We fit out bagging lines for feed and cement mills, and at the end of most of them people still stack the sacks by hand. I'd like us to have our own palletizing robot: an arm on a floor track that takes filled paper sacks off a roller conveyor and stacks them on a row of pallets. We'd build about 40 a year, each for a different mill, and our own fitters install and service them.

Sacks weigh 25 to 50 kg and are up to 700 mm long, 350 mm wide and 100 to 180 mm thick. The conveyor has 50 mm rollers at 115 mm pitch, and at some mills it slopes up to 10° toward or away from the robot. Rate the arm for 180 kg at its tool flange, gripper included, because some customers will hang heavier tools on it. Measured from its column to the tool flange, it has to serve a pallet deck 150 mm off the floor out to 2.7 m, and build stacks 2 m high out to 2.5 m. Along the row it needs 2.7 m of travel at 1.2 m/s or better. I want 300 sacks an hour, each landing within 10 mm of its place, lengthways or crossways. Stacks lean, so it has to see the top of the stack before it puts a sack down.

The track gets a strip of floor 6.5 m by 1.5 m; the arm may swing out over the rest. Floors can be 5 mm out of level, the air is dusty, and the whole machine has to stay under 4 tonnes. There's 400 V three-phase and air at 6 bar. If either fails, or somebody hits the stop, the arm mustn't sag and the sack mustn't fall. The control cabinet stands on its own and isn't part of this job.

---

**What the sack and the stack ask for**

The 180 kg at the flange includes the gripper. I allow 75 kg for that, which leaves 105 kg for a 50 kg sack or a heavier tool. The hard positions are the pallet deck far out and the top of a 2 m stack. With links of 1,350 and 1,220 mm, a shoulder 350 mm out from the column and a flange 280 mm beyond the wrist, the arm reaches 3,195 mm. The shoulder sits 1,735 mm above the floor. At 2.5 m out, the undersides of the gripper's tines then rise to 2.34 m. Without the 489 mm stand under the track they would stop at 1.85 m, so the track is raised.

**Five driven axes**

Parallel rods could hold the flange level without a motor. They would also hold it level over a conveyor that slopes 10°, so the wrist gets its own drive, A5, with −122° to 32° of range.

**Getting under a paper sack**

Suction cups let go when the air fails. Two rows of five tines go between the rollers instead, at the same 115 mm pitch. Each is a 12 mm rod in a 65 mm gap. The rows stand 388 mm apart inside, and a press plate holds the sack down with two cylinders of 483 N. Pilot-operated check valves on the jaw cylinders keep the air in if a hose fails.

The head hangs 585 mm to one side of the flange. This lets a camera on the frame look down beside the sack: the end of a 700 mm sack stays 38 mm outside the camera's edge. A ±90° swivel lays sacks lengthways or crossways.

**Torque at each joint**

Large servos give 27 N m at stall and small ones 11 N m, with 2.5 times that for 2 s. I take 80% efficiency through bought cycloidal reducers, whose main bearings carry the joints.

- A1, the column: 27 × 241 × 0.8 = 5.2 kN m, 13 kN m peak. I estimate 3,900 kg m² for the stretched arm, so it reaches 105°/s in about 0.55 s.
- A2, the shoulder: 5.6 kN m. The payload alone needs 180 × 9.81 × 2.845 = 5.0 kN m, and with the links I estimate about 12.
- A3, the elbow: 5.4 kN m. The payload needs 180 × 9.81 × 1.5 = 2.6 kN m, plus the forearm and wrist.
- A5: 1.4 kN m. Gripper and sack, all taken at the sack's centre, need 125 × 9.81 × 0.865 = 1.06 kN m.
- A6: 0.87 kN m, 2.2 kN m peak, to turn the offset frame.

**Taking the weight off the shoulder**

Without help A2 would need a 57 N m motor at the same ratio, twice the size of the other large ones. A gas-loaded hydraulic cylinder pulls on a horn of the upper arm instead. Its 70 mm bore and 36 mm rod leave 2,830 mm², so 168 bar gives 48 kN at full reach. That is about 8 kN m, and the drive is left with about 4 kN m. Part raised with the forearm level, the arm loses more pull than load, so A2 is still to be calculated there.

**Cast links, and what the mill will take**

At 40 a year a sand pattern pays and metal dies do not. Base, turntable and upper arm are ductile iron. Forearm and wrist are A356 in temper T6, because their weight loads every joint behind them. In both, the screws of motors and reducer cases engage two diameters or more. The base is 810 mm across so that it fits the mill. The upper arm's two elbow lugs are screwed on for the same reason.

**A straight track on a bed that cannot be milled**

A sack can hang 3,780 mm from the track's middle, and the rails are 770 mm apart, so a height error between them lifts or drops the sack by 4.9 times as much. On a raw welded bed 2 mm out, that is 10 mm. The bed is too long to mill. Eight flat bars are therefore milled and drilled loose, levelled within 0.05 mm on set screws, and grouted with 3 mm of epoxy. M30 studs level the bed itself, with 8 mm of adjustment downward and more upward.

The most the shoulder can put into the column is the A2 peak plus the counterbalance, 14.1 + 8.1 = 22 kN m. I use 25 to allow for the shoulder's offset. The guide blocks stand 770 mm apart across the track and 500 mm along it, so with the arm slantwise one block takes up to √(16² + 25²) = 30 kN. With the weight that makes about 34 kN, against a rating of 77.6 kN.

**Moving 1,720 kg along the row**

A 63 mm ball screw of 40 mm lead would turn at 1,800 rpm for 1.2 m/s, and over 3 m between simple end bearings it whirls at about 800. A module 4 rack has no such limit. With a 35-tooth pinion and a 16:1 gearbox the motor gives 4.9 kN, 12.3 kN peak, and 1.37 m/s at about 3,000 rpm. The gearbox is rated for 450 N m, which is 6.4 kN at the rack, so only that much of the peak may be used. Jack screws set the mesh, and a felt pinion greases the rack.

**Cables through a turning column**

The energy chain lies between the beams, where the track has room anyway, and the carriage passes about 50 mm over its links. It folds on a 200 mm radius for a 24 mm motor cable. The arm's harness winds three quarters of a turn round A1 inside the base, then rises through the hollow reducer. The large motors' cores go as screened singles there, since a whole cable is too thick to twist. The tool's conduit hangs outside in two loops, and passes through the upper arm between them.

**Stopping when control fails**

Every motor has a spring-closed brake. At A2 and A3 a cast nose meets a polyurethane buffer 2° past the range. A2's is too weak at full speed: 180 kg at 2.845 m and 107°/s alone carry 2.5 kJ, and 60 kN over all its 28 mm takes 1.7 kJ. The drive's peak alone presses with those 60 kN, so it needs more force as well as more stroke before release, and A3's needs the same sum. A1 turns more than a full circle, so its knob pushes a sliding dog against a crash element: 80 kN × 84 mm = 6.7 kJ. The carriage carries 0.5 × 1,720 × 1.37² = 1.6 kJ, about 1.9 with the motor's rotor, into a shock absorber.

That one has to stop a motor that still pushes at its peak, too. With 75 mm of stroke it would take 1.9 + 12.3 × 0.075 = 2.8 kJ, a third more than the 2.1 kJ of an M45 one. So each end of the track has an M64 one for 6.8 kJ, with 100 mm of stroke. It takes 1.9 + 12.3 × 0.1 = 3.1 kJ, with about 37 kN at 85% efficiency. That bends its stop post, 110 × 50 mm, with 55 MPa. Of the 37 kN, 12.3 only hold off the motor, and 25 slow the moving mass. The guide blocks bear most with the arm stretched out across the track and raised by about 30°: I estimate the centre of that mass 1.0 m above the rails and 0.65 m out. A guide block then takes 25 kN from pitching, 11 kN of weight and 28 kN sideways, 64 kN together against its 77.6 kN.

**Assembly and service**

The stand is welded and anchored. The bed is built up with its rails, rack and guide blocks and set down on the stand, and the studs bring the rails level again. The carriage goes on with its drive. The column follows, then upper arm, forearm and wrist, with their reducers already in them. Motors push in with their pinions and can be changed without opening a joint, but the arm has to be propped first, since the brake comes out with the motor. The counterbalance is pinned on with the arm upright. Each arm axis and the track has a gauge cartridge for zeroing.

**Check against the brief**

- 180 kg at the flange: not shown until A2 part raised, A3 with the forearm's weight, and the strength of links and reducers are worked out. A5 bears it as long as the load's centre stays within about 0.3 m of the flange axis. At 0.585 m the full 180 kg would ask 1.5 kN m of A5, over its continuous torque. With the 75 kg gripper on and the other 105 kg hung below its head, A5 would run about 10% over its continuous torque by my estimate. For that it needs a larger motor, or the buyer's word on a lower limit.
- Sack sizes: met as given, with bulging and crooked sacks to be tested, for which screw heads sunk into the bars would leave 12 mm a side; now 363 mm between the screw heads on the two jaws, which is only 6 mm to spare on each side of the widest sack, 203 mm under the bearings, and the press reaches a sack 85 mm thick.
- Pallet deck at 2.7 m: met, 3.03 m. Stack of 2 m at 2.5 m: met, 2.34 m.
- Sloping conveyor: met; with the forearm level, 10° either way is well inside A5's range.
- Travel and speed: met, 3.0 m and 1.37 m/s.
- 300 sacks an hour, 10 mm placing, the camera's view: to be tested, after sums for the 12 s cycle and the arm's deflection. The rails' 0.05 mm costs 0.25 mm of height at the sack.
- Floor strip: met, 5.63 m with the chain's fold at full travel, by 1.34 m.
- Floor 5 mm out: met for the bed by the studs. The stand's feet have no adjustment, and are packed where they do not touch.
- Mass: met, about 3.3 t estimated.
- Holding on power or air failure: provided for by brakes and check valves, to be tested. The order has yet to name the brakes' torque; A2's needs at least 4,000 / 261 = 15 N m.
- Dust: covers, lip seals and a rod bellows; to be tested.

Trade-offs:

- With A5 above −35° the frame's hoses cannot pass under the forearm, so the controller bars that sector of A6. This applies at full reach, on high stacks and wherever else the forearm is near level. Whether every place can still be served lengthways and crossways must be settled before release.
- A5, A6 and the swivel have no mechanical stops. What a runaway would hit there has yet to be traced.
- The tool conduit's loops hang wide, because they serve the whole range of A1 and A6. One hangs about 0.1 m out over the edge of the floor strip. Unless the buyer allows that, it has to be drawn in.
- The flange keeps the ISO 9409-1-125 circle and pilot but has twelve M12 threads, so a tool drilled for six M10 needs new holes.
- About 1.1 m of rail at the chain's end is never run on.

**A1's end stop is too weak for a drive that still pushes**

Missed: A1's crash element has only about 3% in hand over my estimate of the arm's energy, is scrap after one hit, and counts on the drive being cut. Still pushing, 13 kN m over 84 mm at a radius of 320 mm add 3.4 kJ. Before release A1 needs an element for at least 6.5 + 3.4 = 9.9 kJ within the same 84 mm, plus a margin, and a knob, dog and guide that bear its force. The model below doesn't have them.

To be worked out first is the inertia of arm and load, which sets the margin. Even without one the force rises from 80 to 118 kN. That would bend the knob's neck, 46 mm wide and 32 mm high, with about 440 MPa, too much for ductile iron. A wider knob meets the dog earlier, so the dog's travel and the guide have to be laid out anew with it.

design.py (build123d, millimetres) builds the pieces and their assembly, and ends with product, the parts list, where each made piece names the folder of its shop programs. Part 1 of 6:

FILE: design.py
"""Five-axis sack palletizer on a floor track, with an offset frame and a tine gripper."""

from collections import defaultdict, namedtuple
from functools import cache
from math import asin, atan2, cos, degrees, hypot, pi, radians, sin, tan

from build123d import *


# Turns that point a part's own +z toward the viewer, away, down, right and left
NEAR, FAR, DOWN, RIGHT, LEFT = Rot(90, 0, 0), Rot(-90, 0, 0), Rot(180, 0, 0), Rot(0, 90, 0), Rot(0, -90, 0)
SIDES = (1, -1)

BASE_HEIGHT = 1060
SHOULDER_OUT, SHOULDER_UP, UPPER_LENGTH, FORE_LENGTH, FLANGE_OUT, FLANGE_DOWN = 350, 675, 1350, 1220, 280, 250
POSE = {"A1": -102, "A2": -90, "A3": 141, "A5": -51, "A6": 72}
LIMITS = {"A1": (-185, 185), "A2": (-140, -5), "A3": (0, 155), "A5": (-122, 32), "A6": (-350, 350)}
# A5 keeps the flange level. With A5 over -35 the hoses on the frame cannot pass under the forearm, and the controller bars that sector of A6
SPEEDS = {"A1": 105, "A2": 107, "A3": 114, "A5": 173, "A6": 242}
ZEROING = {"A1": 30, "A2": -110, "A3": 140, "A5": -100, "A6": 0}  # where each gauge pin drops into its notch
TRAVEL = (-2800, 200)
SHOULDER, ELBOW = Pos(SHOULDER_OUT, 0, SHOULDER_UP), Pos(UPPER_LENGTH, 0, 0)
WRIST_AXIS, FLANGE = Pos(FORE_LENGTH, 0, 0), Pos(FLANGE_OUT, 0, -FLANGE_DOWN)
BASE = Pos(0, 0, BASE_HEIGHT)
TURN = BASE * Rot(0, 0, 90 + POSE["A1"])
UPPER = TURN * SHOULDER * Rot(0, POSE["A2"], 0)
FORE = UPPER * ELBOW * Rot(0, POSE["A3"], 0)
WRIST = FORE * WRIST_AXIS * Rot(0, POSE["A5"], 0)
HUB = WRIST * FLANGE * Rot(0, 0, POSE["A6"])
TOOL_TURN = -60  # the frame is bolted on two holes round, so that its hose reaches both ends of the range
TOOL = HUB * Rot(0, 0, TOOL_TURN)

# ---- Shop sizes. Cap screws are class 12.9. Every thread goes in with thread locker, which also seals the tooling holes that reach a gear room
# In forearm and wrist, whose castings come in temper T6, they engage two diameters or more and, unless they lie on washers, are tightened as class 8.8
PITCH = {3: 0.5, 4: 0.7, 5: 0.8, 6: 1, 8: 1.25, 10: 1.5, 12: 1.75, 14: 1.5, 16: 2, 18: 1.5, 22: 1.5, 24: 3, 30: 2, 64: 2, 74: 2}  # M14, M18, M22 and from M30 on fine
CAP_HEAD = {3: (5.5, 2.5), 4: (7, 3), 5: (8.5, 4), 6: (10, 5), 8: (13, 6), 10: (16, 8), 12: (18, 10), 16: (24, 14)}  # head, key
CLEAR = {3: 3.4, 4: 4.5, 5: 5.5, 6: 6.6, 8: 9, 10: 11, 12: 13.5, 16: 17.5, 24: 26}
STOCK, DRAFT, LEAD_IN = 4, 2, 1  # machining stock and draft of the castings, chamfer of the seats
FIT, PILOT_FIT, CASE_FIT = 0.04, 0.12, 0.2  # comes off pins, off the pilots of motors and carriers, and off those of the reducers' cases
SQUEEZE = 0.6  # of the hydraulic seals
DRILL_POINT, JIG_DRILL_POINT, TOOLING_D = 140, 118, 8.5  # a casting is screwed to the mill's plate through its tooling holes
PAD_STOCK, POCKET_R = 2, 8
HEAVY_PLATE_T, HEAVY_PLATE_MILLED = 31.75, 28
GAUGE_REACH, GAUGE_SPAN, NOTCH_HEIGHT = 66, 82, 15  # from a cartridge's seat to its pin's tip, and to the seat of the notch stud
GAUGE_SEAT_D, DIAL_ROOM = 24, 64  # both seats are spot-faced on the mill; the dial gauge needs so much room round its stem

# ---- End stops of A2 and A3: a nose on the upper arm meets a buffer square on, and a cast lug backs each buffer.
# The drives' peak torques press with 60 kN, which is 26 MPa on the polyurethane
AXIS_BUFFER, AXIS_BUFFER_BASE, AXIS_BUFFER_PITCH = (70, 36, 28), 6, 40
OVERRUN, STOP_Y, NOSE_TIP = 2, -129, -110  # degrees past each end of the range; the plane of the buffers, and the end of the noses
Nose = namedtuple("Nose", "angle radius thickness")
A2_NOSE, A3_NOSE = Nose(152, 237, 40), Nose(190, 222, 60)

# ---- Servo motors and cycloidal reducers
Bolts = namedtuple("Bolts", "count circle thread length")
Servo = namedtuple("Servo", "flange square length pilot foot shaft shaft_length bolts shaft_thread")
LARGE = Servo(190, 176, 275, 180, 16, 32, 50, Bolts(4, 215, 12, 40), 8)
SMALL = Servo(130, 120, 210, 110, 12, 24, 30, Bolts(4, 145, 8, 30), 6)
MOTOR_TORQUE, OVERLOAD, EFFICIENCY = (11, 27), 2.5, 0.8  # at stall: small, large
Reducer = namedtuple("Reducer", "flange_d pilot_d out_d bore length flange_from flange_to case_bolts out_bolts dowel_r sun_r ratio")
GEAR = {
    "A1": Reducer(500, 420, 350, 110, 125, 33, 58, Bolts(18, 468, 16, 50), Bolts(16, 250, 16, 55), 155, 75, 241),
    "A2": Reducer(370, 310, 260, 0, 125, 35, 65, Bolts(24, 340, 12, 50), Bolts(16, 150, 16, 55), 110, 14, 261),
    "A3": Reducer(320, 270, 220, 0, 115, 24, 51, Bolts(20, 296, 12, 55), Bolts(24, 190, 12, 45), 65, 13, 249),
    "A5": Reducer(238, 190, 146, 0, 85, 18, 40, Bolts(16, 216, 8, 45), Bolts(10, 88, 12, 40), 62, 10, 159),
    "A6": Reducer(243, 200, 156, 60, 75, 4, 42, Bolts(16, 224, 8, 60), Bolts(6, 104, 12, 25), 48, 41, 99),
}
CASE_PILOT, OUT_PILOT, MOTOR_PILOT, DOWEL_D = 12, 6, 8, 10  # depths of the three kinds of seat, clocking dowel
SPUR_WIDTH, RING_PINS, ECCENTRIC = 14, 30, 1.5
DRAIN_ANGLE = {"A1": 100, "A6": 45}  # the upright reducers have a drain between two case screws, at the bottom of their oil
OUT_GRIP = {"A1": 33, "A2": 33, "A3": 26, "A5": 24, "A6": 7.5}  # wall under the heads of the output screws
HARD_WASHER = (20, 2)  # captive on the output screws of A5, so that the aluminium bears their preload as class 12.9
MOTOR_OFFSET = {"A1": 160, "A6": 98}  # the hollow reducers are driven from the side
PINION_REACH = {"E1": 90, "A1": 94, "A2": 301, "A3": 143, "A5": 165, "A6": 66}
PINION_SCREW = {"E1": 40, "A1": 40, "A2": 160, "A3": 90, "A5": 130, "A6": 30}  # draws the pinion onto the motor's shaft
# Output face of each reducer, measured from its axis' origin; its case lies toward +z
A1_GEAR, A2_GEAR, A3_GEAR = Pos(0, 0, 212), Pos(0, -85, 0) * NEAR, Pos(0, -156, 0) * FAR
TOOL_FLANGE_D, TOOL_FLANGE_T = 170, 20
A5_GEAR, A6_GEAR = Pos(0, 20, 0) * NEAR, Pos(0, 0, TOOL_FLANGE_T)
TOOL_BOLTS, TOOL_PILOT, TOOL_SPIGOT, TOOL_BORE = Bolts(12, 125, 12, 30), (80, 8), (160, 15), 63
# Flange face of each motor, on the link that carries it; its sockets lie toward -x
A1_MOTOR = Rot(0, 0, 120) * Pos(MOTOR_OFFSET["A1"], 0, 450)
A2_MOTOR = SHOULDER * Pos(0, 75, 0) * FAR * Rot(0, 0, -90)
A3_MOTOR = Pos(0, 104, 0) * FAR * Rot(0, 0, 90)
A5_MOTOR = Pos(0, 84, 0) * FAR * Rot(0, 0, 90)
A6_MOTOR = Pos(FLANGE_OUT, MOTOR_OFFSET["A6"], -70)

# ---- Base
BASE_HALF, BASE_CORNER, BASE_FOOT, BASE_BOSS, BASE_NECK_R = 405, 305, 36, 44, 200  # 830 square would not go on the mill
BASE_BOLTS = [(i * x, j * y) for x, y in ((290, 365), (365, 290)) for i in SIDES for j in SIDES]
BASE_PINS, BASE_PIN_D = [(200, 370), (-200, -370)], 20
BASE_CONE = [(30, 400, 660, 170), (120, 392, 500, 180), (205, 384, 410, 185)]  # height, width, depth, corner radius
BASE_ROOM = [(-60, 380, 660, 150), (30, 366, 614, 150), (110, 346, 460, 155), (177, 330, 360, 158)]
BASE_WINGS = [(30, 792, 460, 30), (216, 782, 180, 30)]
FORK_SLOT, FORK_SLOT_AT = (166, 86, 28), (290, 148)
DUCT = Pos(0, -355, 128) * NEAR  # mouth of the cable duct, behind the connector box
DUCT_D, DUCT_BORE, DUCT_BOLTS = 160, 106, Bolts(4, 138, 8, 20)
# Trailing stop of A1, on the duct: the turntable's knob pushes a dog along a T-slot, until it meets a crash element 2 degrees past the range.
# That crumples over 84 at 80 kN, takes the stretched arm at full speed with its rated load if the drive is cut, and is then replaced
STOP_SHELF, STOP_SHELF_LENGTH, STOP_GUIDE, DOG_TRAVEL, DOG_PLAY = Pos(0, -303, 196), 424, (484, 100, 50), 82, 0.5
DOG_POST, DOG_FOOT = (38, 40, 94), (100, 56, 18)  # along the slot, across it, high
CRASH_D, CRASH_LENGTH, CRASH_Z = 30, 120, 34

# ---- Turntable. Rows of a limb: x, lower and upper edge, near and far face
SKIRT_R, SKIRT_TOP, DECK_TOP, GEAR_CEILING = 255, 376, 412, 384
NOTCH = (36, 42, 220, 296)  # windows over the case screws: width, height, back radius, sill
SPINE = [(-440, 550, 680, -136, -80), (-310, 446, 672, -136, -80), (-180, 390, 680, -136, -80), (-50, 388, 702, -132, -76),
         (80, 388, 786, -108, -45), (215, 396, 876, -88, 34), (350, 449, 901, -86, 68)]
SPINE_ROOM = [(84, 500, 750, -92, -62), (140, 455, 790, -78, -34), (210, 440, 846, -66, 10), (280, 450, 874, -64, 36), (350, 473, 877, -64, 44)]
HAUNCH = [(362, 40, 0, 410, 404, 196), (425, 170, -4, 396, 290, 140), (500, 345, -8, 270, 132, 62)]  # z, middle, length, width, radius
HAUNCH_ROOM = [(398, 190, 2, 170, 216, 80), (425, 208, 2, 234, 212, 96), (482, 290, -8, 200, 100, 44)]
FRONT_LUG = [(470, 672, 872, -78, -20), (527, 672, 848, -98, -42), (582, 672, 784, -128, -72), (636, 672, 704, -143, -92)]
LIFTING_EYE = [(60, 740), (86, 828, 20), (52, 866, 20), (70, 902, 20), (116, 902, 30), (160, 872, 40), (210, 820)]
CROWN_PAD = [(290, 860), (296, 902, 4), (404, 902, 4), (410, 860)]  # level with the eye, to stand on upside down
TAIL_PIVOT, BALANCER_Y = (-440, 615), -285
TAIL_RIB = [(-440, 575, 655, -218, -100), (-340, 574, 646, -190, -100), (-150, 580, 636, -132, -100)]  # behind the counterbalance
A1_STOP, A1_STOP_NECK = (320, 274, 25, 50), (272, 304, 278, 104)  # knob at the front of the skirt: x, z, radius, width; its neck: from, to, where it flares, width at the skirt

# ---- Upper arm: x along it, z toward its back
UPPER_ROWS = [(-40, -212, 170, -370, -154), (140, -196, 160, -365, -154), (340, -163, 141, -356, -154), (540, -138, 130, -346, -154),
              (745, -123, 123, -335, -154), (945, -120, 121, -325, -154), (1150, -127, 127, -315, -154), (1350, -136, 136, -305, -154)]
UPPER_WALL, UPPER_PARTING = 15, -185
POT_R, POT_FACE, POT_FLOOR = 195, -252, -234  # the foot is a pot round the A2 reducer
MOUTH = [(-90, -190), (52, -190, 60), (96, -20, 200), (62, 84, 90), (-42, 148, 40), (-44, 190), (-90, 190)]  # arch over the pot
HORN_PIVOT, HORN_R, HORN_BOLTS = (12, 176), 54, Bolts(4, 64, 8, 20)
RECESS_R, RECESS_FLOOR = 117, -182
RIDGE = (655, 380, 52, 15)  # middle, half length, half width, height
UPPER_BOSSES = [(x, z) for x in (466, 618) for z in (-76, 76)]
HALF_MOONS = [(1070, -311, 0, 1), (226, -355, -14, -1)]  # flat pads: x, floor, z, the way that they point
HALF_MOON_HOLES = [(18, -20), (28, 0), (18, 20)]
RECESS_PAD = [(42, -32, 6), (60, -46, 6), (72, -18, 20), (72, 18, 20), (60, 46, 6), (42, 32, 6)]
ELBOW_LUG_ANGLE, ELBOW_LUG_SEAT, ELBOW_LUG_R, ELBOW_LUG_T = 46, 138, 200, 25.4  # screwed on, or the arm would not go on the mill

# ---- Forearm
FORE_ROWS = [(0, -172, 172, -101, 100), (175, -146, 172, -101, 95), (350, -122, 157, -103, 82), (525, -104, 141, -110, 66),
             (700, -98, 126, -121, 45), (870, -104, 115, -134, 16), (1045, -117, 116, -145, -17), (1220, -128, 128, -150, -24)]
FORE_WALL, FORE_PARTING = 14, -60
FORE_WINDOW, FORE_FAR_WINDOW = (1168, 6, 56), (330, 20, 55)  # x, z, radius
FORE_PLUGS = [(1222, -76), (1288, 34)]
FORE_PADS = [(562, -122, 72), (1028, -154, 56)]
FORE_TAIL = [(0, -60), (-185, -60, 30), (-195, 70, 10), (-232, 100, 6), (-224, 134, 10), (-180, 150, 20), (-158, 200, 8), (-102, 200, 8), (-84, 174, 10), (0, 170)]
FORE_TOP_PAD = [(205, 140), (226, 190, 5), (276, 190, 5), (288, 140)]

# ---- Wrist housing
DRUM_R, DRUM_TOP, DRUM_CEILING = 128, -94, -116
CHEEK_R, CHEEK_FACES = 116, (17, 60)
NECK = [(20, -160, 60, 20, 58), (108, -176, 2, 17, 60), (176, -184, -68, -46, 82), (245, -185, -99, -112, 112)]
WRIST_LUGS = [[(-28, -160, 5), (60, -164), (60, -80), (-8, -100, 10)], [(80, 40), (150, 22, 8), (156, -16, 8), (120, -70), (70, -60)]]

# ---- Counterbalance: z runs from the tail pivot along the rod.
# Filled to 100 bar with the arm upright, it pulls 28 kN; at full reach 168 bar and 48 kN
HORN_AT = (SHOULDER * Rot(0, POSE["A2"], 0) * Pos(HORN_PIVOT[0], 0, HORN_PIVOT[1])).position - Vector(TAIL_PIVOT[0], 0, TAIL_PIVOT[1])
BALANCER = TURN * Pos(TAIL_PIVOT[0], BALANCER_Y, TAIL_PIVOT[1]) * Rot(0, degrees(atan2(HORN_AT.X, HORN_AT.Z)), 0)
BARREL_D, BARREL_BORE, BARREL_FROM, BARREL_LENGTH, BARREL_THREAD = 90, 70, 97, 312, 74
ROD_D, ROD_LENGTH, PISTON_LENGTH, EYE_WIDTH, PIVOT_D = 36, 354, 46, 50, 40
TAIL_EYE, ROD_EYE = (60, 70), (44, 62)  # outer radius, length of the shank
EYE_STUD, EYE_NUT, EYE_GAP = 41, (41, 11), 15  # each eye is locked on its stud by a nut (flats, height), and so stands off the shoulder
ROD_FLATS, BOTTOM_FLATS, PISTON_PINS = 32, 80, (6, 45)  # for spanners, and for a pin spanner: diameter, apart
PISTON_PLAY = 0.3  # on the diameter
ROD_GROUND = ROD_D - 2 * FIT  # its chrome brings it to 36 f7
MANIFOLD_FROM, MANIFOLD, ACCUMULATOR_OFFSET = 404, (270, 100, 72), 110
HORN_PIN, TAIL_PIN = (84, 8, 138), (90, 14, 112)  # cap diameter, cap thickness, length

# ---- Connector box
BOX_SHEET, BOX_DECK_T, BOX_Z = 3.04, 12.7, (42, 333)
BOX_HALF, BOX_SHOULDER, BOX_NOSE_HALF, BOX_FRONT = 200, -436, 105, -500
BOX_SEAL, BOX_SEAL_GAP, SEAL_RIM = (8, 5), 3.5, 10  # the tape, the gap that it is squeezed to, and the frame behind it
BOARD, BOARD_HOLES, BOARD_AT = (170, 104, 1.6), ((-79, 79), (-46, 46)), (0, 256)
STANDOFF, BOARD_PLUG_PITCH = 10, 28
POWER_SOCKET_AT, DATA_SOCKET_AT, BLANK_CAPS_AT, EARTH_AT = (0, 240), (70, 186), [(70, 288), (70, 240)], (58, 122)
POWER_FLANGE, POWER_HOLES, POWER_WINDOW = (43, 140), (32, 130), (35, 112)

# ---- Conduits (bore, outside) and their clamps (height of the middle over the seat)
TOOL_CONDUIT, ARM_CONDUIT, HOSE_CONDUIT, THIN_CONDUIT = (48, 64), (36, 48), (29, 39), (23, 31)
TALL_CLAMP, LOW_CLAMP, ARM_CLAMP, HOSE_CLAMP, THIN_CLAMP, TWIN_PITCH, CLAMP_SLANT = 75, 44, 50, 36, 36, 78, 35
BRACKET_T, FOOT_CLAMP_HEAD = 4.76, 22
Bracket = namedtuple("Bracket", "width drop rise reach screws clamps")  # an angle: screws (x, up) in its back, clamps (x, out) on its shelf
SKIRT_BRACKET = Bracket(104, 18, 32, 140, [(-36, 0), (36, 0)], [(0, 118)])
ELBOW_BRACKET = Bracket(76, 18, 42, 64, [(-20, 0), (20, 0)], [(0, 42)])
WRIST_BRACKET = Bracket(40, 36, 42, 66, [(0, -14), (0, 14)], [(0, 46)])

# ---- Track
TRACK_LENGTH, TRACK_MIDDLE, STUD_PITCH, STUD_COUNT, STUD_X = 5200, -1790, 700, 8, 492
STUD_YS = [TRACK_MIDDLE + STUD_PITCH * (k - (STUD_COUNT - 1) / 2) for k in range(STUD_COUNT)]
POST_PITCH, STAND_X, STAND_TUBE, STAND_TOP, LOWER_RAIL_Z = 1670, 525, 150, 489, 150
POST_YS = [150 - POST_PITCH * k for k in range(3)] + STUD_YS[:1]
FOOT, FOOT_X, ANCHOR_X, ANCHOR_HALF = (240, 240, 25.4), 550, 636, 85
PAD, SLEEPER = (140, 220, 12.7), (1084, 115, 25.4)
STUD, STUD_LENGTH, JACK_NUT, LOCK_NUT = 30, 135, 15, 24
STUD_PLAY = 8  # under each jack nut, to level downward. The pads hang from the bed by their studs, and are welded to the stand where they land
Tube = namedtuple("Tube", "width height wall length")
STAND_RAIL = Tube(STAND_TUBE, STAND_TUBE, 6, TRACK_LENGTH)
STAND_POST = Tube(STAND_TUBE, STAND_TUBE, 6, STAND_TOP - STAND_TUBE - FOOT[2])
STAND_BRACE = Tube(STAND_TUBE, 120, 5, POST_PITCH - STAND_TUBE)
STAND_TIE = Tube(100, 100, 5, 2 * STAND_X - STAND_TUBE)
BEAM_X, BEAM = 388, Tube(120, 100, 8, TRACK_LENGTH)
CROSS_TUBE, STOP_POST, STOP_X = Tube(100, 60, 8, 2 * BEAM_X - BEAM.width), Tube(110, 50, 0, 108), 230
# Flat bars under rail and rack, each milled and drilled loose in one set-up. The bed will not go on the mill, so it bears no datum: the rail, screwed to
# the bars, draws their ends flush; set screws level them within 0.05, and epoxy grout, poured under them, copies that lie. Then they are screwed down
SEAT, SEAT_X, SEAT_PITCH, SEAT_COUNT, SEAT_STOCK = Tube(130, 30, 0, 1256), 370, 1260, 4, 5
GROUT_T, SEAT_ROWS, SEAT_SCREW_PITCH, SEAT_SCREW_GRIP, SEAT_JACKS = 3, (349, 421), 315, 14, (-560, 0, 560)
BED_Z = STAND_TOP + PAD[2] + STUD_PLAY + JACK_NUT + SLEEPER[2]
RAIL_Z = BED_Z + BEAM.height + GROUT_T + SEAT.height - SEAT_STOCK
RAIL_X, RAIL, RAIL_PITCH = 385, (45, 38, 4890), 105  # size 45
BLOCK, BLOCK_Y, BLOCK_HOLES = (86, 140, 60), 250, 30
MODULE, PINION_TEETH, RACK_TEETH, RACK_SIZE, RACK_X = 4, 35, 390, 39, -300
RACK_PITCH, RACK_PIN_PITCH, RACK_HOLE_X = 126, 756, -21  # two pins in each seat
FELT_TEETH, FELT_Y = 18, 352  # a felt pinion greases the rack
# 1720 kg and the motor's rotor bring 1.9 kJ at full speed, and a motor that still pushes adds 1.2 kJ over the stroke.
# A shock absorber at each end takes them with 37 kN, and the blocks stay on the rails
BUFFER_THREAD, BUFFER_STROKE, BUFFER_REACH, BUFFER_HEIGHT, STRIKER, STRIKER_Y = 64, 100, 138, 68, Tube(50, 80, 0, 140), 210
COVER_T, COVER_TOP, COVER_HEM, COVER_LIP, COVER_INNER, COVER_GAP = 1.9, 814, 562, 773, 330, 4
COVER_LENGTH, COVER_SCREW_PITCH, COVER_SCREW_Z = 2270, 265, 622  # two such covers a side from the near end, and a short one for the rest
CAP_T = 4.76
CARRIAGE_Z, CARRIAGE, RISER_HALF, RISER_T, RISER_TOP_T = RAIL_Z + BLOCK[2], (870, 690, HEAVY_PLATE_MILLED), 310, 15.88, HEAVY_PLATE_MILLED
RISER_FOOT = CARRIAGE_Z + CARRIAGE[2]
RISER_HEIGHT = BASE_HEIGHT - RISER_TOP_T - RISER_FOOT
TRACK_DRIVE, DRIVE_BOLTS, DRIVE_PILOT, DRIVE_RATIO = Pos(RACK_X + MODULE * PINION_TEETH / 2, -520, CARRIAGE_Z), Bolts(4, 200, 10, 30), 130, 16
# The drive hangs on a plate under the carriage; two jack screws set its mesh before it is clamped
DRIVE_HALF, DRIVE_TAIL, DRIVE_CLAMPS, JACK_BLOCK = 92, 172, ((-66, 0, 66), (110, 154)), Tube(20, 20, 0, 80)
DRIVE_INPUT = Pos(0, -111, 104) * NEAR * Rot(0, 0, -90)

# ---- Energy chain: it leaves its fixed end toward the viewer, folds over and sags back to the riser
CHAIN_PITCH, CHAIN_WIDTH, CHAIN_HEIGHT, CHAIN_CHEEK, CHAIN_PIN_D, CHAIN_SCREW_X = 72, 230, 70, 8, 28, 132
CHAIN_R, CHAIN_BACK_BEND = 200, 12  # the links' lids meet at this radius, and so many degrees the other way
CHAIN_STOP = round(2 * degrees(asin(CHAIN_PITCH / 2 / CHAIN_R)), 1)
CHAIN_LYING, CHAIN_FOLD, CHAIN_LEVEL = 24, 9, 8  # links in the tray, joints in the fold, level links in the upper run
CHAIN_FALL, CHAIN_RISE = [-18, -26, -22, -14, -8, -5, -5, -5, -5, -4, -3], 4 * [3.5] + 11 * [8]  # slopes of the links before and after these


def chain_bends(rolled=0):
    """The angle of each joint when the fold has rolled on by so many links."""
    slopes = [0, *CHAIN_FALL, *(CHAIN_LEVEL - rolled) * [0], *CHAIN_RISE, 0]
    return (CHAIN_LYING + rolled) * [0] + CHAIN_FOLD * [-180 / CHAIN_FOLD] + [b - a for a, b in zip(slopes, slopes[1:])]


CHAIN_BENDS = chain_bends()
CHAIN_RANGES = [(-32, 0)] + [(-CHAIN_STOP - bend, CHAIN_BACK_BEND - bend) for bend in CHAIN_BENDS[1:-1]]  # the first link can only lift off the tray, on its pivoting bracket
TRAY_T, TRAY_HALF, TRAY_LIP, HOOD_LENGTH, HOOD_HEIGHT = 2.66, 152, 32, 370, 62
TRAY_SPAN, TRAY_END_SPAN = (-3520, -995), (-4620, -3522)  # two lengths meet on a cross tube; the near one juts past the track, under the fold at full travel
TRAY_Z, TRAY_SCREW_OFF = BED_Z + CROSS_TUBE.height + TRAY_T, 0
CHAIN = [Pos(0, STUD_YS[4] + TRAY_SCREW_OFF + CHAIN_PITCH / 2, TRAY_Z + CHAIN_HEIGHT / 2) * DOWN]
for bend in CHAIN_BENDS:
    CHAIN.append(CHAIN[-1] * Pos(0, CHAIN_PITCH) * Rot(bend, 0, 0))
CHAIN_END = (CHAIN[-1] * Pos(0, CHAIN_PITCH / 2, -CHAIN_HEIGHT / 2)).position
SHELF_T, SHELF_HALF, SHELF_LENGTH = 12.7, 143, round(-CHAIN_END.Y - RISER_HALF + 22)

# ---- Offset frame, from the tool flange
FRAME_X, FRAME_HALF, FRAME_HEIGHT, FRAME_TUBE, STRUT_X = (-128, 706), 150, 325, 50, 290
FRAME_RAIL = Tube(FRAME_TUBE, FRAME_TUBE, 3, FRAME_X[1] - FRAME_X[0])
FRAME_POST = Tube(FRAME_TUBE, FRAME_TUBE, 3, FRAME_HEIGHT - 2 * FRAME_TUBE)
FRAME_TIE = Tube(FRAME_TUBE, FRAME_TUBE, 3, 2 * FRAME_HALF - 2 * FRAME_TUBE)
FRAME_STRUT = Tube(20, 20, 2, FRAME_POST.length)
PLATE_T, THICK_PLATE_T, THIN_PLATE_T = 12.7, 15.88, 6.35
CAMERA, CAMERA_AT, CAMERA_SCREWS = (314, 126, 66), Pos(40, -FRAME_HALF - THIN_PLATE_T, -262) * NEAR, ((-80, 80), (8, 46))
VALVE_DECK, VALVE_DECK_LENGTH, VALVE_SCREWS = Pos(440, 0, -THIN_PLATE_T), 144, ((10, 58), (-12, 72))

# ---- Head, from its swivel axis
HEAD_X, HEAD_TOP, DECK_Z = 585, -338, -540
HEAD = TOOL * Pos(HEAD_X, 0, 0)
SWIVEL_BOLTS, SWIVEL_OUT_BOLTS, SWIVEL_MOTOR_BOLTS, SWIVEL_PILOT = Bolts(6, 124, 6, 20), Bolts(6, 56, 8, 25), Bolts(4, 90, 6, 20), 108
CHEEK_X, CHEEK_HALF, CHEEK_SCREW_Y = 122, 70, 25
DECK, DECK_TAB = (330, 350), (190, 34)
SHAFT_D, SHAFT_Y, PILLOW_X, PILLOW_HEIGHT, PILLOW_BOLTS, PILLOW_FOOT, PILLOW_RING = 25, 105, 140, 36.5, 105, 15, 33.8  # UCP205
SHAFT_Z = DECK_Z - PLATE_T - PILLOW_HEIGHT
ARM_X, CRANK_X, CRANK_END, CYLINDER_PIVOT = 185, 41, (90, 36), (-56, -385)
# A stalled jaw takes 181 N m: 130 MPa on the crank's key, and 3.6 kN on each shear plane of the arms' pins
HUB_R, CRANK_HUB, ARM_PIN = 24, 38.1, (8, 45)
KEY, KEY_SUNK, KEYWAY_TO = (8, 7, 45), 4, 15.8  # DIN 6885
TINE_BAR, TINE_BAR_AT = Tube(25, 60, 0, 492), (95, -64)  # from the shaft: out, up
TINE_D, TINE_XS, TINE_LEG, TINE_TOE, TINE_BEND, TINE_R = 12, [115 * k for k in range(-2, 3)], 194, 95, 84, 30
RAM_BORE, RAM_STROKE, RAM_D, RAM_BODY, SWIVEL_RATIO = 63, 80, 76, (32, 161), 50  # a short cylinder, 49 plus its stroke; the body from and to, from its pivot
JAW_OPEN, PRESS_X, PRESS_STROKE, PRESS_Z, PRESS_PLATE, PRESS_PAD_T = 50, 162, 150, -580, (356, 132, 9.53), 12.7
# Switches report each jaw open and shut and the press up and down, and a sensor looks through the deck for the sack. The arm moves only when they agree
SWITCH, SWITCH_SUNK, SACK_SENSOR, SACK_SENSOR_AT = (6, 24, 5), 2.5, (18, -26, 30), (-55, -158)  # the sensor: thread, from, to
DISTRIBUTOR, DISTRIBUTOR_AT, DISTRIBUTOR_EAR = (96, 30, 20), (-48, -118), 6
JAWS = [HEAD * Rot(0, 0, turn) * Pos(0, SHAFT_Y, SHAFT_Z) for turn in (180, 0)]
RAM_RUN = (SHAFT_Y + CRANK_END[0] - CYLINDER_PIVOT[0], SHAFT_Z + CRANK_END[1] - CYLINDER_PIVOT[1])
RAMS = [HEAD * Rot(0, 0, turn) * Pos(-CRANK_X, *CYLINDER_PIVOT) * Rot(-degrees(atan2(*RAM_RUN)), 0, 0) for turn in (180, 0)]


# ======== Ways of drawing


def polar(radius, angle):
    return radius * cos(radians(angle)), radius * sin(radians(angle))


def ring(at, bolts):
    """The places of a bolt circle, half a pitch off the x axis."""
    return [at * Pos(*polar(bolts.circle / 2, 360 * (k + 0.5) / bolts.count)) for k in range(bolts.count)]


def grid(at, xs, ys):
    return [at * Pos(x, y) for x in xs for y in ys]


def pair(half, middle=0):
    return middle - half, middle + half


def row(pitch, length):
    """An even number of places along a length, about its middle."""
    count = int((length / pitch + 0.5) / 2)
    return [pitch * (k + 0.5) for k in range(-count, count)]


def outline(points):
    """A polygon; a third number rounds that corner."""
    with BuildSketch() as sketch:
        with BuildLine():
            Polyline([p[:2] for p in points], close=True)
        make_face()
        for u, v, radius in (p for p in points if len(p) == 3):
            fillet(sketch.vertices().sort_by_distance((u, v, 0))[0], radius)
    return sketch.sketch


def turned(profile):
    """A solid of revolution about z, from (radius, z) corners."""
    with BuildPart() as part:
        with BuildSketch(Plane.XZ):
            add(outline(profile))
        revolve(axis=Axis.Z)
    return part.part


def sleeve(outer_d, z0, z1, bore=0):
    return turned([(bore / 2, z0), (outer_d / 2, z0), (outer_d / 2, z1), (bore / 2, z1)])


def block(xs, ys, zs, radius=0):
    """A box between limits, with its upright edges rounded."""
    with BuildPart() as part:
        with Locations((sum(xs) / 2, sum(ys) / 2, sum(zs) / 2)):
            Box(abs(xs[1] - xs[0]), abs(ys[1] - ys[0]), abs(zs[1] - zs[0]))
        if radius:
            fillet(part.edges().filter_by(Axis.Z), radius)
    return part.part


def boss(diameter, height):
    """A cast boss with draft, hanging from its face at z = 0."""
    return turned([(0, 0), (diameter / 2, 0, 3), (diameter / 2 + height * tan(radians(2 * DRAFT)), -height), (0, -height)])


def lug(points, near, far, parting):
    """A cast lug with the side outline (x, z), drafted both ways from the parting."""
    with BuildPart() as part:
        face = Plane.XZ.offset(-parting) * outline(points)
        for end in (near, far):
            if end != parting:
                extrude(face, amount=abs(end - parting), dir=(0, end - parting, 0), taper=DRAFT / 2)
    return part.part


def leaning_tower(rows):
    """A loft along z through rounded rectangles: z, middle (x, y), width, depth, corner radius."""
    with BuildPart() as part:
        for z, x, y, *size in rows:
            with BuildSketch(Plane((x, y, z))):
                RectangleRounded(*size)
        loft()
    return part.part


def tower(rows):
    return leaning_tower([(z, 0, 0, *size) for z, *size in rows])


def limb(rows, near, far, radius, parting=None, round_ends=(), lean=DRAFT):
    """A loft along x through bevelled sections. near, far: width and depth of the bevels on those two faces.
    The rows named in round_ends (0, -1) are swung half a turn about y, which closes the limb round its joint."""
    sections = []
    for x, z0, z1, y0, y1 in rows:
        widest = (y0 + y1) / 2 if parting is None else parting
        a, b = (widest - y0 - near[1]) * tan(radians(lean)), (y1 - far[1] - widest) * tan(radians(DRAFT))
        edge = [(y0, a + near[0], radius), (y0 + near[1], a, radius), (widest, 0), (y1 - far[1], b, min(radius, far[1])), (y1, b + far[0], min(radius, far[1]))]
        points = [(y, z0 + inset, *r) for y, inset, *r in edge] + [(y, z1 - inset, *r) for y, inset, *r in reversed(edge)]
        sections.append(Plane.YZ.offset(x) * outline(points).face())
    faces = Shell.make_loft([section.outer_wire() for section in sections]).faces()
    for k in (0, -1):
        if k in round_ends:
            x, middle = rows[k][0], (rows[k][1] + rows[k][2]) / 2
            with BuildPart() as end:
                revolve(sections[k].split(Plane.XY.offset(middle), Keep.TOP), Axis((x, 0, middle), (0, 1 if k else -1, 0)), 180)
            faces += [face for face in end.faces() if abs(face.center().X - x) > 0.1]
        else:
            faces.append(sections[k])
    return Solid(Shell(faces))


def inside(rows, wall):
    return [(x, z0 + wall, z1 - wall, y0 + wall, y1 - wall) for x, z0, z1, y0, y1 in rows]


# ======== Machined features. Each lies at a place whose +z points out of the metal.

Cut = namedtuple("Cut", "kind at d depth rough")


def faced(at, d, height=STOCK, cored=0):
    """A round flat: what stands over the place is milled away."""
    return [Cut("face", at, d, height, cored)]


def planed(at, xs, length, height):
    """A straight flat between two limits in x, milled through along y; what stays beside it is its shoulder."""
    return [Cut("strip", at * Pos(sum(xs) / 2, 0), abs(xs[1] - xs[0]), height, length)]


def bored(at, d, depth, cored=0):
    """An H7 seat with a flat floor and a lead-in."""
    return [Cut("bore", at, d, depth, cored)]


def spotted(places, d, height=STOCK):
    """Spot faces or counterbores whose floors lie at the places."""
    return [Cut("spot", at, d, height, 0) for at in places]


def drilled(places, d, depth):
    return [Cut("drill", at, d, depth, 0) for at in places]


def window(at, width, height, depth):
    return [Cut("window", at, width, depth, height)]


def slotted(at, width, length, depth):
    """An end-milled slot along y, with round ends."""
    return [Cut("slot", at, width, depth, length)]


def pocketed(at, width, length, depth):
    """An end-milled pocket, long in y, with round corners."""
    return [Cut("pocket", at, width, depth, length)]


def reamed(places, d, depth):
    return [Cut("ream", at, d, depth, depth + 3) for at in places]


def tapped(places, thread, depth, drill_depth=0):
    return [Cut("tap", at, thread, depth, drill_depth or depth + 3 * PITCH[thread]) for at in places]


def pilot_drill(cut):
    if cut.kind == "tap":
        return round(cut.d - PITCH[cut.d] + 0.01, 1)
    return cut.d - (0.5 if cut.d > 13 else 0.2)


def twist_hole(d, depth, angle=DRILL_POINT):
    return turned([(0, 0.5), (d / 2, 0.5), (d / 2, -depth), (0, -depth - d / 2 / tan(radians(angle / 2)))])


def swarf(cuts):
    """What the cuts take away."""
    solids = []
    for cut in cuts:
        r = cut.d / 2
        if cut.kind in ("face", "spot"):
            solid = sleeve(cut.d, 0, cut.depth + 1)
        elif cut.kind == "strip":
            solid = block(pair(r), pair(cut.rough / 2), (0, cut.depth + 1))
        elif cut.kind == "window":
            solid = block(pair(r), pair(cut.rough / 2), (-cut.depth, 0.5))
        elif cut.kind == "pocket":
            solid = block(pair(r), pair(cut.rough / 2), (-cut.depth, 0.5), POCKET_R)
        elif cut.kind == "slot":
            solid = Pos(0, 0, -cut.depth) * obround(cut.d, cut.rough, cut.depth + 0.5)
        elif cut.kind == "bore":
            solid = turned([(0, 0), (r + LEAD_IN, 0), (r, -LEAD_IN), (r, -cut.depth), (0, -cut.depth)])
        elif cut.kind == "drill":
            solid = twist_hole(cut.d, cut.depth)
        else:
            solid = twist_hole(pilot_drill(cut), cut.rough) + sleeve(cut.d, -cut.depth, 0.5)
        solids.append(cut.at * solid)
    return solids


def finished(blank, cuts, cores=()):
    """A blank or casting, less its cores and its machining."""
    with BuildPart() as part:
        add(blank)
        for waste in (list(cores), swarf(cuts)):
            if waste:
                add(waste, mode=Mode.SUBTRACT)
    return part.part


def case_seat(at, gear, run_out=3):
    """Flat, pilot and bolt circle for a reducer's case."""
    mouth, bolts, cored = at * Pos(0, 0, gear.flange_to) * DOWN, gear.case_bolts, gear.pilot_d - 2 * STOCK
    engaged = bolts.length - (gear.flange_to - gear.flange_from)
    return faced(mouth, gear.flange_d + 24, cored=cored) + bored(mouth, gear.pilot_d, CASE_PILOT + 2, cored) + tapped(ring(mouth, bolts), bolts.thread, engaged + run_out)


def out_screws(at, axis):
    return ring(at * Pos(0, 0, -OUT_GRIP[axis]) * DOWN, GEAR[axis].out_bolts)


def case_screws(at, axis):
    return ring(at * Pos(0, 0, GEAR[axis].flange_from) * DOWN, GEAR[axis].case_bolts)


def out_seat(at, axis, pad_d, spot_d=0):
    """Flat, recess, dowel hole and screw holes for a reducer's carrier."""
    gear, mouth = GEAR[axis], at * Pos(0, 0, OUT_PILOT)
    thread = gear.out_bolts.thread
    return (faced(mouth, pad_d) + bored(mouth, gear.out_d, OUT_PILOT) + reamed([at * Pos(gear.dowel_r, 0)], DOWEL_D, 10)
            + drilled(ring(at, gear.out_bolts), CLEAR[thread], OUT_GRIP[axis] + 3) + spotted(out_screws(at, axis), spot_d or CAP_HEAD[thread][0] + 2))


def motor_seat(at, servo, pad_d, cored=None):
    bolts, cored = servo.bolts, cored or servo.pilot - 2 * STOCK
    return faced(at, pad_d, cored=cored) + bored(at, servo.pilot, MOTOR_PILOT + 2, cored) + tapped(ring(at, bolts), bolts.thread, bolts.length - servo.foot + 3)


def oil_ports(places, through, sunk=STOCK):
    return spotted(places, 28, sunk) + tapped(places, 18, 15, through)


def seats(places, thread, depth, sunk=STOCK):
    """Spot-faced tapped holes for clamps and brackets."""
    return spotted(places, 36, sunk) + tapped(places, thread, depth)


def gauge_hole(at, through):
    return tapped([at], 8, 14, through)


def gauge_seats(*places):
    return spotted(places, GAUGE_SEAT_D)


def notch_seats(*places):
    return gauge_seats(*places) + tapped(places, 8, 13)


def under_gauge(joint_frame, gauge):
    """The seat of the notch stud on the next link; joint_frame leads from that link to the gauge's at the zeroing angle."""
    return joint_frame * gauge * Pos(0, 0, -GAUGE_SPAN)


def nose_place(nose):
    """The middle of a stop nose about its axis; x runs outward."""
    return Rot(0, nose.angle, 0) * Pos(nose.radius, STOP_Y, 0)


def stop_nose(nose, root, stock=0):
    """Drafted from its root to its tip; it has its thickness in the plane of the buffers."""
    sizes = [(y - STOP_Y, 2 * (STOP_Y - y) * tan(radians(DRAFT))) for y in (root, NOSE_TIP + stock)]
    return nose_place(nose) * FAR * tower([(z, AXIS_BUFFER[0] + 2 + more, nose.thickness + more, 3) for z, more in sizes])


def buffer_seat(nose, side, angle):
    """The seat of a buffer that lies flat on one side of a nose, which has turned by the angle."""
    return Rot(0, angle, 0) * nose_place(nose) * Pos(0, 0, -side * nose.thickness / 2) * Rot(90 + side * (DRAFT - 90), 0, 0) * Pos(0, 0, -AXIS_BUFFER[2])


def buffer_lug(seat, side, root, inner, outer):
    """The cast lug behind a buffer, which runs out of its link at y = root; inner and outer are its thicknesses."""
    with BuildPart() as part:
        for y, more in ((root - STOP_Y, 4), (-AXIS_BUFFER[1] / 2 - 1, 0)):
            half = AXIS_BUFFER[0] / 2 + 1 + more
            with BuildSketch(Plane.XZ.offset(-side * y)):
                add(outline([(-half, 0), (half, 0), (half, -outer - 2 * more, 10), (-half, -inner - 2 * more, 10)]))
        loft()
    return seat * part.part


def buffer_holes(*seats):
    return [at for seat in seats for at in grid(seat, pair(AXIS_BUFFER_PITCH / 2), [0])]


def bracket_seat(at, bracket, d):
    return faced(at, d, 2) + tapped([at * Pos(x, up) for x, up in bracket.screws], 8, 17)


def pads(places, diameter, height):
    """Cast bosses under such holes."""
    return [at * Pos(0, 0, PAD_STOCK) * boss(diameter, height) for at in places]


# ======== Stock shapes and standard parts


def plate(sketch, thickness):
    with BuildPart() as part:
        extrude(sketch, amount=thickness, dir=(0, 0, 1))
    return part.part


def panel(width, depth, thickness, radius=3, windows=()):
    """A rectangular plate on z = 0, with round windows (x, y, diameter)."""
    with BuildSketch() as face:
        RectangleRounded(width, depth, radius)
        for x, y, d in windows:
            with Locations((x, y)):
                Circle(d / 2, mode=Mode.SUBTRACT)
    return plate(face.sketch, thickness)


def obround(width, length, thickness):
    """Long in y, on z = 0."""
    with BuildSketch() as face:
        SlotOverall(length, width, 90)
    return plate(face.sketch, thickness)


def tube(size):
    """A sawn hollow section or flat bar, centred along z."""
    with BuildPart() as part:
        with BuildSketch():
            if size.wall:
                RectangleRounded(size.width, size.height, 1.5 * size.wall)
                RectangleRounded(size.width - 2 * size.wall, size.height - 2 * size.wall, 0.5 * size.wall, mode=Mode.SUBTRACT)
            else:
                Rectangle(size.width, size.height)
        extrude(amount=size.length / 2, both=True)
    return part.part


Fold = namedtuple("Fold", "corners thickness radius length")  # corners of the sheet's middle, in x and y


def folded(fold):
    """A bent sheet whose bends run along z."""
    corners = [Vector(p) for p in fold.corners]
    ways = [(b - a).normalized() for a, b in zip(corners, corners[1:])]
    skins = []
    for side in SIDES:
        skins.append([])
        for corner, a, b in zip(corners, ways[:1] + ways, ways + ways[-1:]):
            p = corner + Vector(0, 0, side).cross(a + b) * (fold.thickness / 2 / (1 + a.dot(b)))
            turn = side * a.cross(b).Z
            skins[-1].append((p.X, p.Y, fold.radius + fold.thickness * (turn < 0)) if abs(turn) > 1e-6 else (p.X, p.Y))
    with BuildPart() as part:
        extrude(outline(skins[0] + skins[1][::-1]), amount=fold.length / 2, both=True)
    return part.part


def hexagon(flats, z0, z1):
    with BuildPart() as part:
        with BuildSketch(Plane.XY.offset(z0)):
            RegularPolygon(flats / 2, 6, major_radius=False)
        extrude(amount=z1 - z0)
    return part.part


def shank(d, length):
    return turned([(0, -length), (d / 2 - 0.6, -length), (d / 2, 0.6 - length), (d / 2, 0), (0, 0)])


def joined(solids, less=()):
    with BuildPart() as part:
        add(list(solids))
        if less:
            add(list(less), mode=Mode.SUBTRACT)
    return part.part


def make_cap_screw(thread, length):
    head, key = CAP_HEAD[thread]
    return joined([shank(thread, length), sleeve(head, 0, thread)], [hexagon(key, 0.45 * thread, thread)])


def make_washer_screw(thread, length):
    """A cap screw on its captive washer, which lies on z = 0."""
    d, thickness = HARD_WASHER
    return joined([Pos(0, 0, thickness) * make_cap_screw(thread, length), sleeve(d, 0, thickness)])


def make_hex_bolt(thread, length, flats, head):
    return joined([shank(thread, length), hexagon(flats, 0, head)])


def make_nut(thread, flats, height):
    return joined([hexagon(flats, 0, height)], [sleeve(thread, 0, height)])


def make_oil_plug():
    return joined([shank(18, 12), sleeve(23, 0, 4)], [hexagon(8, -3.5, 4)])


def make_drain_plug():
    return joined([shank(14, 10), sleeve(19, 0, 3)], [hexagon(6, -3, 3)])


def make_cartridge():
    """Its sprung pin stands clear of the notch until a dial gauge is screwed on in place of the cap."""
    stem = turned([(0, -GAUGE_REACH), (1.5, 2 - GAUGE_REACH), (1.5, 6 - GAUGE_REACH), (3, 6 - GAUGE_REACH), (3, 0), (0, 0)])
    return joined([stem, shank(8, 10), hexagon(13, 0, 8), sleeve(12, 8, 20)])


def make_notch_stud(height):
    return joined([shank(8, 10), hexagon(13, 0, height)], [turned([(0, height - 2), (4, height), (0, height)])])


def make_axis_buffer():
    """Cast onto a steel base, which takes its two screws; drawn in one piece"""
    length, width, height = AXIS_BUFFER
    return joined([block(pair(length / 2), pair(width / 2), (0, height), 4)],
                  [at * hole for at in buffer_holes(Pos()) for hole in (sleeve(CLEAR[6], 0, height), sleeve(11, AXIS_BUFFER_BASE, height))])


def make_dowel(d, length):
    return turned([(0, 0), (d / 2 - 1, 0), (d / 2, 1), (d / 2, length - 1), (d / 2 - 1, length), (0, length)])


def make_flatted_pin(d, length):
    """Its lower half is pressed in, and its upper half gives along x."""
    return joined([make_dowel(d, length), sleeve(d + FIT, 4, length / 2)], [block((side * d / 4, side * d), pair(d), (length / 2, length)) for side in SIDES])


def make_o_ring(middle_d, cord):
    with BuildPart() as part:
        Torus(middle_d / 2, cord / 2)
    return part.part


def make_lip_seal(shaft_d, outer_d, width):
    r, outer = shaft_d / 2, outer_d / 2
    return turned([(r + 1, 0), (outer, 0), (outer, width), (outer - 1.5, width), (outer - 1.5, 2), (r + 2.5, 2), (r + 2, width - 1), (r, width - 1), (r, width - 3)])


def make_shoulder_screw(d, length, thread):
    return joined([sleeve(d - FIT, -length, 0), Pos(0, 0, -length) * shank(thread, thread), sleeve(d + 6, 0, 7)], [hexagon(5, 3, 7)])


# ======== Base


def octagon(half, corner, radius):
    quarter = [(half, -corner), (half, corner)]
    return outline([(x * c - y * s, x * s + y * c, radius) for c, s in ((1, 0), (0, 1), (-1, 0), (0, -1)) for x, y in quarter])


@cache
def base_skin():
    seat = A1_GEAR.position.Z + OUT_PILOT + STOCK
    with BuildPart() as skin:
        with BuildSketch(Plane.XY.offset(-STOCK)):
            add(octagon(BASE_HALF, BASE_CORNER, 70))
        extrude(amount=BASE_FOOT + STOCK, taper=DRAFT)
        fillet(skin.edges().group_by(Axis.Z)[-1], 6)
        wings = tower(BASE_WINGS)
        add(wings.fillet(14, wings.edges().group_by(Axis.Z)[-1]))
        add(tower(BASE_CONE))
        add(Pos(0, 0, seat) * boss(2 * BASE_NECK_R - 12, seat - 30))
        add(pads([Pos(x, y, BASE_BOSS) for x, y in BASE_BOLTS], 54, 14))
        add(DUCT * sleeve(DUCT_D, -180, 0))
        add(STOP_SHELF * block(pair(DUCT_D / 2), pair(STOP_GUIDE[1] / 2 + 6), (STOCK, 40)), mode=Mode.SUBTRACT)
        add(block(pair(24), (DUCT.position.Y + 8, -280), (30, 60)))
        corbel = [(STOP_SHELF_LENGTH / 2, STOCK), (STOP_SHELF_LENGTH / 2, -38, 8), (70, -60)]
        with BuildSketch(Plane(STOP_SHELF * NEAR)):
            add(outline([(-x, z, *r) for x, z, *r in corbel] + corbel[::-1]))
        extrude(amount=STOP_GUIDE[1] / 2, both=True)
        add(pads([A1_NOTCH], 22, 10))
    return skin.part

@cache
def base_cores():
    with BuildPart() as room:
        add(tower(BASE_ROOM))
        add(sleeve(GEAR["A1"].bore + 20, 150, 270))
        add(DUCT * sleeve(DUCT_BORE, -205, 60))
    with BuildPart() as slot:
        with BuildSketch(Plane.XZ):
            RectangleRounded(*FORK_SLOT)
        extrude(amount=260, both=True)
    x, z = FORK_SLOT_AT
    pocket = tower([(-40, 176, 470, 24), (84, 168, 340, 24)])  # under each fork slot
    return [room.part, *(Pos(side * x, 0, z) * slot.part for side in SIDES), *(Pos(side * (x + 4), 0) * pocket for side in SIDES)]


A1_GAUGE = Rot(0, 0, 60) * Pos(275, 0, 316)  # zeroing cartridge, in an ear on the far side of the skirt, with nothing over it
TALL_NOTCH = 31  # its stud is taller than the rest, so that the pin passes over the trailing stop
A1_NOTCH = under_gauge(Rot(0, 0, 90 + ZEROING["A1"]), A1_GAUGE) * Pos(0, 0, NOTCH_HEIGHT - TALL_NOTCH)
GUIDE_HOLES = grid(Pos(), [side * x for side in SIDES for x in (70, 130, 190)], pair(39))
GUIDE_SCREWS = [at * Pos(0, 0, STOP_GUIDE[2] - 12.5) for at in GUIDE_HOLES]
SLOT_HALF, SLOT_WIDTH = DOG_TRAVEL + DOG_POST[0] / 2 + CRASH_LENGTH, DOG_POST[1] + 2 * DOG_PLAY
CRASH_SEATS = [Pos(side * SLOT_HALF, 0, CRASH_Z) * turn for side, turn in ((1, LEFT), (-1, RIGHT))]
FOOT_WAY = DOG_FOOT[2] + DOG_PLAY
STOP_GUIDE_CUTS = (planed(Rot(0, 0, 90) * DOWN * Pos(0, 0, -FOOT_WAY), pair(DOG_FOOT[1] / 2 + 1), STOP_GUIDE[0] + 2, FOOT_WAY)
                   + pocketed(Pos(0, 0, STOP_GUIDE[2]) * Rot(0, 0, 90), SLOT_WIDTH, 2 * SLOT_HALF, STOP_GUIDE[2] - FOOT_WAY + 1) + spotted(GUIDE_SCREWS, 19, 12.5))
STOP_GUIDE_HOLES = drilled(GUIDE_SCREWS, CLEAR[12], STOP_GUIDE[2] - 10) + tapped([at * Pos(0, 0, SLOT_HALF - STOP_GUIDE[0] / 2) * DOWN for at in CRASH_SEATS], 10, 24, 25)
DOG_CUTS = [cut for turn, k in ((0, 0), (90, 1), (180, 0), (270, 1))
            for cut in planed(Rot(0, 0, turn) * Pos(DOG_POST[k] / 2, 0) * RIGHT, (-DOG_FOOT[2], -DOG_POST[2] - 2), DOG_FOOT[1 - k] + 2, (DOG_FOOT[k] - DOG_POST[k]) / 2)]
BASE_CUTS = (faced(DOWN, 1030, cored=330) + reamed([Pos(x, y) * DOWN for x, y in BASE_PINS], BASE_PIN_D, 22)
             + drilled([Pos(x, y) * DOWN for x, y in BASE_BOLTS], 25, BASE_BOSS + 3) + spotted([Pos(x, y, BASE_BOSS) for x, y in BASE_BOLTS], 46)
             + out_seat(A1_GEAR, "A1", 2 * BASE_NECK_R) + notch_seats(A1_NOTCH)
             + planed(STOP_SHELF * Rot(0, 0, 90), pair(STOP_GUIDE[1] / 2 + 4), STOP_SHELF_LENGTH + 8, STOCK) + tapped([STOP_SHELF * at for at in GUIDE_HOLES], 12, 25))
DUCT_CUTS = tapped(ring(DUCT, DUCT_BOLTS), 8, 16)
BASE_TOOLING = drilled(grid(Pos(0, 0, BASE_WINGS[1][0]), pair(FORK_SLOT_AT[0]), pair(55)), TOOLING_D, 140)


def make_base():
    return finished(base_skin(), BASE_CUTS + DUCT_CUTS + BASE_TOOLING, base_cores())


def make_stop_guide():
    length, width, height = STOP_GUIDE
    return finished(block(pair(length / 2), pair(width / 2), (0, height)), STOP_GUIDE_CUTS + STOP_GUIDE_HOLES)


def make_stop_dog():
    return finished(block(pair(DOG_FOOT[0] / 2), pair(DOG_FOOT[1] / 2), (0, DOG_POST[2])), DOG_CUTS)


def make_crash_element():
    """A steel tube that folds at a steady force, between its stud and its cap."""
    return joined([shank(10, 12), turned([(0, 0), (CRASH_D / 2 - 3, 0), (CRASH_D / 2, 3), (CRASH_D / 2, CRASH_LENGTH), (0, CRASH_LENGTH)])],
                  [sleeve(CRASH_D - 5, 6, CRASH_LENGTH - 6), hexagon(8, CRASH_LENGTH - 6, CRASH_LENGTH)])


# ======== Turntable

TAIL_SEAT = Pos(TAIL_PIVOT[0], BALANCER_Y + 26, TAIL_PIVOT[1]) * NEAR
SKIRT_PAD = Pos(10, TAIL_SEAT.position.Y, 358) * NEAR
A1_PORTS = [Pos(-175, 10, 418), Pos(72, 172, 420)]
DECK_PLUG, A2_GAUGE = Pos(-60, -185, 418), Pos(162, -56, 883) * FAR  # the cartridge sits beside the lifting eye
CORE_WINDOWS = [SHOULDER * Rot(0, angle, 0) * Pos(168, 20, 0) * FAR for angle in (14, 48, -115)]
A2_BUFFERS = [SHOULDER * buffer_seat(A2_NOSE, side, limit + side * OVERRUN) for side, limit in zip(SIDES[::-1], LIMITS["A2"])]  # the second, for the arm leaning forward
NOSE_ROOM = (2 * A2_NOSE.radius + AXIS_BUFFER[0] + 14, -NOSE_TIP - 5, 260)
TURNTABLE_GATE = Pos(0, SKIRT_R + 11, 362) * FAR  # where the sprue is milled off
TURN_CLAMPS, DECK_CLAMP = [Pos(-125, -72, 590) * FAR, Pos(-340, -72, 520) * FAR], Pos(135, 125, 462)


@cache
def turntable_skin():
    rim = A1_GEAR.position.Z + GEAR["A1"].flange_to - STOCK
    width, height, back, sill = NOTCH
    count = GEAR["A1"].case_bolts.count
    with BuildPart() as skirt:
        add(turned([(0, rim), (SKIRT_R, rim), (SKIRT_R, SKIRT_TOP, 20), (SKIRT_R - 40, DECK_TOP, 40), (0, DECK_TOP)]))
        notch = Pos(0, 0, sill + height / 2) * RIGHT * block(pair(height / 2), pair(width / 2), (0, 60), 8)
        with PolarLocations(back, count, 180 / count):
            add(notch, mode=Mode.SUBTRACT)
        add(A1_GAUGE * sleeve(DIAL_ROOM, PAD_STOCK, 120), mode=Mode.SUBTRACT)
        add(A1_GAUGE * block((-34, 12), pair(15), (-20, PAD_STOCK), 8))
    with BuildPart() as skin:
        add(leaning_tower(HAUNCH))
        add(SHOULDER * NEAR * sleeve(*NOSE_ROOM), mode=Mode.SUBTRACT)  # room for the upper arm's stop nose
        add(skirt.part)
        add(limb(SPINE, (16, 14), (28, 20), 14, round_ends=(0, -1)))
        add(SHOULDER * A2_GEAR * Pos(0, 0, OUT_PILOT + STOCK) * boss(290, 20))
        add(A2_MOTOR * Pos(0, 0, STOCK) * boss(262, 50))  # it closes the oil well where the cheek falls away
        add(A1_MOTOR * tower([(-70, 150, 150, 60), (-34, 196, 196, 24), (STOCK, 190, 190, 20)]))
        add(TAIL_SEAT * Pos(0, 0, STOCK) * boss(88, 140))
        add(limb(TAIL_RIB, (8, 8), (4, 4), 5, -112))
        add(limb(FRONT_LUG, (7, 10), (7, 10), 6))
        add(A2_BUFFERS[0] * block(pair(50), pair(40), (0, 40)), mode=Mode.SUBTRACT)
        add([buffer_lug(at, side, -88, 56, 30) for at, side in zip(A2_BUFFERS, SIDES[::-1])])
        add(lug(LIFTING_EYE, -98, -58, -78))
        add(Pos(0, 60) * NEAR * plate(outline(CROWN_PAD), 110))
        add(Pos(92, -50, 870) * NEAR * sleeve(28, 0, 60), mode=Mode.SUBTRACT)
        x, z, radius, width = A1_STOP
        low, high, flare, root = A1_STOP_NECK
        neck = [(SKIRT_R - 14, root / 2), (SKIRT_R - 4, root / 2, 4), (flare, width / 2 - 2, 6), (x - 10, width / 2 - 2)]
        add(Pos(0, 0, low) * plate(outline(neck + [(u, -v, *r) for u, v, *r in reversed(neck)]), high - low))
        add(Pos(x, 0, z) * NEAR * turned([(0, -width / 2), (radius, -width / 2, 8), (radius, width / 2, 8), (0, width / 2)]))
        add(SKIRT_PAD * block(pair(56), pair(17), (-30, 2), 10))
        add(pads(A1_PORTS, 38, 20) + pads(TURN_CLAMPS, 34, 20) + [DECK_PLUG * boss(38, 20), DECK_CLAMP * boss(30, 60)])
        add(A2_GAUGE * block(pair(15), (-14, 50), (-40, PAD_STOCK), 12))
        add(TURNTABLE_GATE * block(pair(62), pair(22), (-44, STOCK), 10))
    return skin.part


@cache
def turntable_cores():
    gear = GEAR["A1"]
    with BuildPart() as gear_room:
        add(turned([(0, 200), (gear.pilot_d / 2 - STOCK, 200), (gear.pilot_d / 2 - STOCK, GEAR_CEILING, 12), (0, GEAR_CEILING)]))
        add(sleeve(gear.bore + 20, 300, 520))
        add(A1_MOTOR * turned([(0, -80), (30, -80), (30, -26), (LARGE.pilot / 2 - STOCK, -20), (LARGE.pilot / 2 - STOCK, 60), (0, 60)]))
    with BuildPart() as hollow:
        add(limb(SPINE_ROOM, (8, 8), (8, 8), 8, round_ends=(-1,)))
        add(leaning_tower(HAUNCH_ROOM))
        add(sleeve(2 * SKIRT_R - 54, 300, GEAR_CEILING + 20), mode=Mode.SUBTRACT)
        add([at * sleeve(50, 0, 110) for at in CORE_WINDOWS])
        add([SHOULDER * FAR * sleeve(272, -100, 140), SHOULDER * NEAR * sleeve(NOSE_ROOM[0] + 28, NOSE_ROOM[1] - 14, NOSE_ROOM[2])], mode=Mode.SUBTRACT)
    floor = A2_GEAR.position.Y + OUT_GRIP["A2"] + 2 - A2_MOTOR.position.Y
    neck = LARGE.pilot / 2 - STOCK
    well = A2_MOTOR * turned([(0, -220), (30, -220), (30, floor), (108, floor, 10), (108, -50), (94, -36), (94, -10), (neck, -8), (neck, 60), (0, 60)])
    return [gear_room.part, hollow.part, well, TAIL_SEAT * sleeve(32, -56, 40), TAIL_SEAT * sleeve(60, -230, -106)]


A1_SEAL_SEAT = Pos(0, 0, GEAR_CEILING + 2) * DOWN
TURNTABLE_CUTS = (case_seat(A1_GEAR, GEAR["A1"], 6) + faced(A1_SEAL_SEAT, 170, 2, 130) + bored(A1_SEAL_SEAT, 140, 12, 130)
                  + motor_seat(A1_MOTOR, LARGE, 264) + out_seat(SHOULDER * A2_GEAR, "A2", 300) + motor_seat(A2_MOTOR, LARGE, 272)
                  + faced(TAIL_SEAT, 100) + bored(TAIL_SEAT, PIVOT_D, 60) + tapped([TAIL_SEAT * Pos(0, 0, -60)], 16, 30)
                  + seats(TURN_CLAMPS, 10, 14) + gauge_seats(A1_GAUGE, A2_GAUGE) + bracket_seat(SKIRT_PAD, SKIRT_BRACKET, 124) + faced(TURNTABLE_GATE, 136))
A1_PORT_CUTS = oil_ports(A1_PORTS, 38)
TURNTABLE_JIG_CUTS = tapped(buffer_holes(*A2_BUFFERS), 6, 13) + gauge_hole(A1_GAUGE, 22) + gauge_hole(A2_GAUGE, 44)
TURNTABLE_TOOLING = tapped([DECK_PLUG], 10, 14, 38) + tapped([DECK_CLAMP], 10, 14, 82) + drilled([at * Pos(0, 0, -112) * DOWN for at in CORE_WINDOWS] + [Pos(-240, -138, 545) * NEAR], TOOLING_D, 64)


def make_turntable():
    return finished(turntable_skin(), TURNTABLE_CUTS + A1_PORT_CUTS + TURNTABLE_JIG_CUTS + TURNTABLE_TOOLING, turntable_cores())


# ======== Upper arm

HORN_SEAT = Pos(HORN_PIVOT[0], -372, HORN_PIVOT[1]) * NEAR
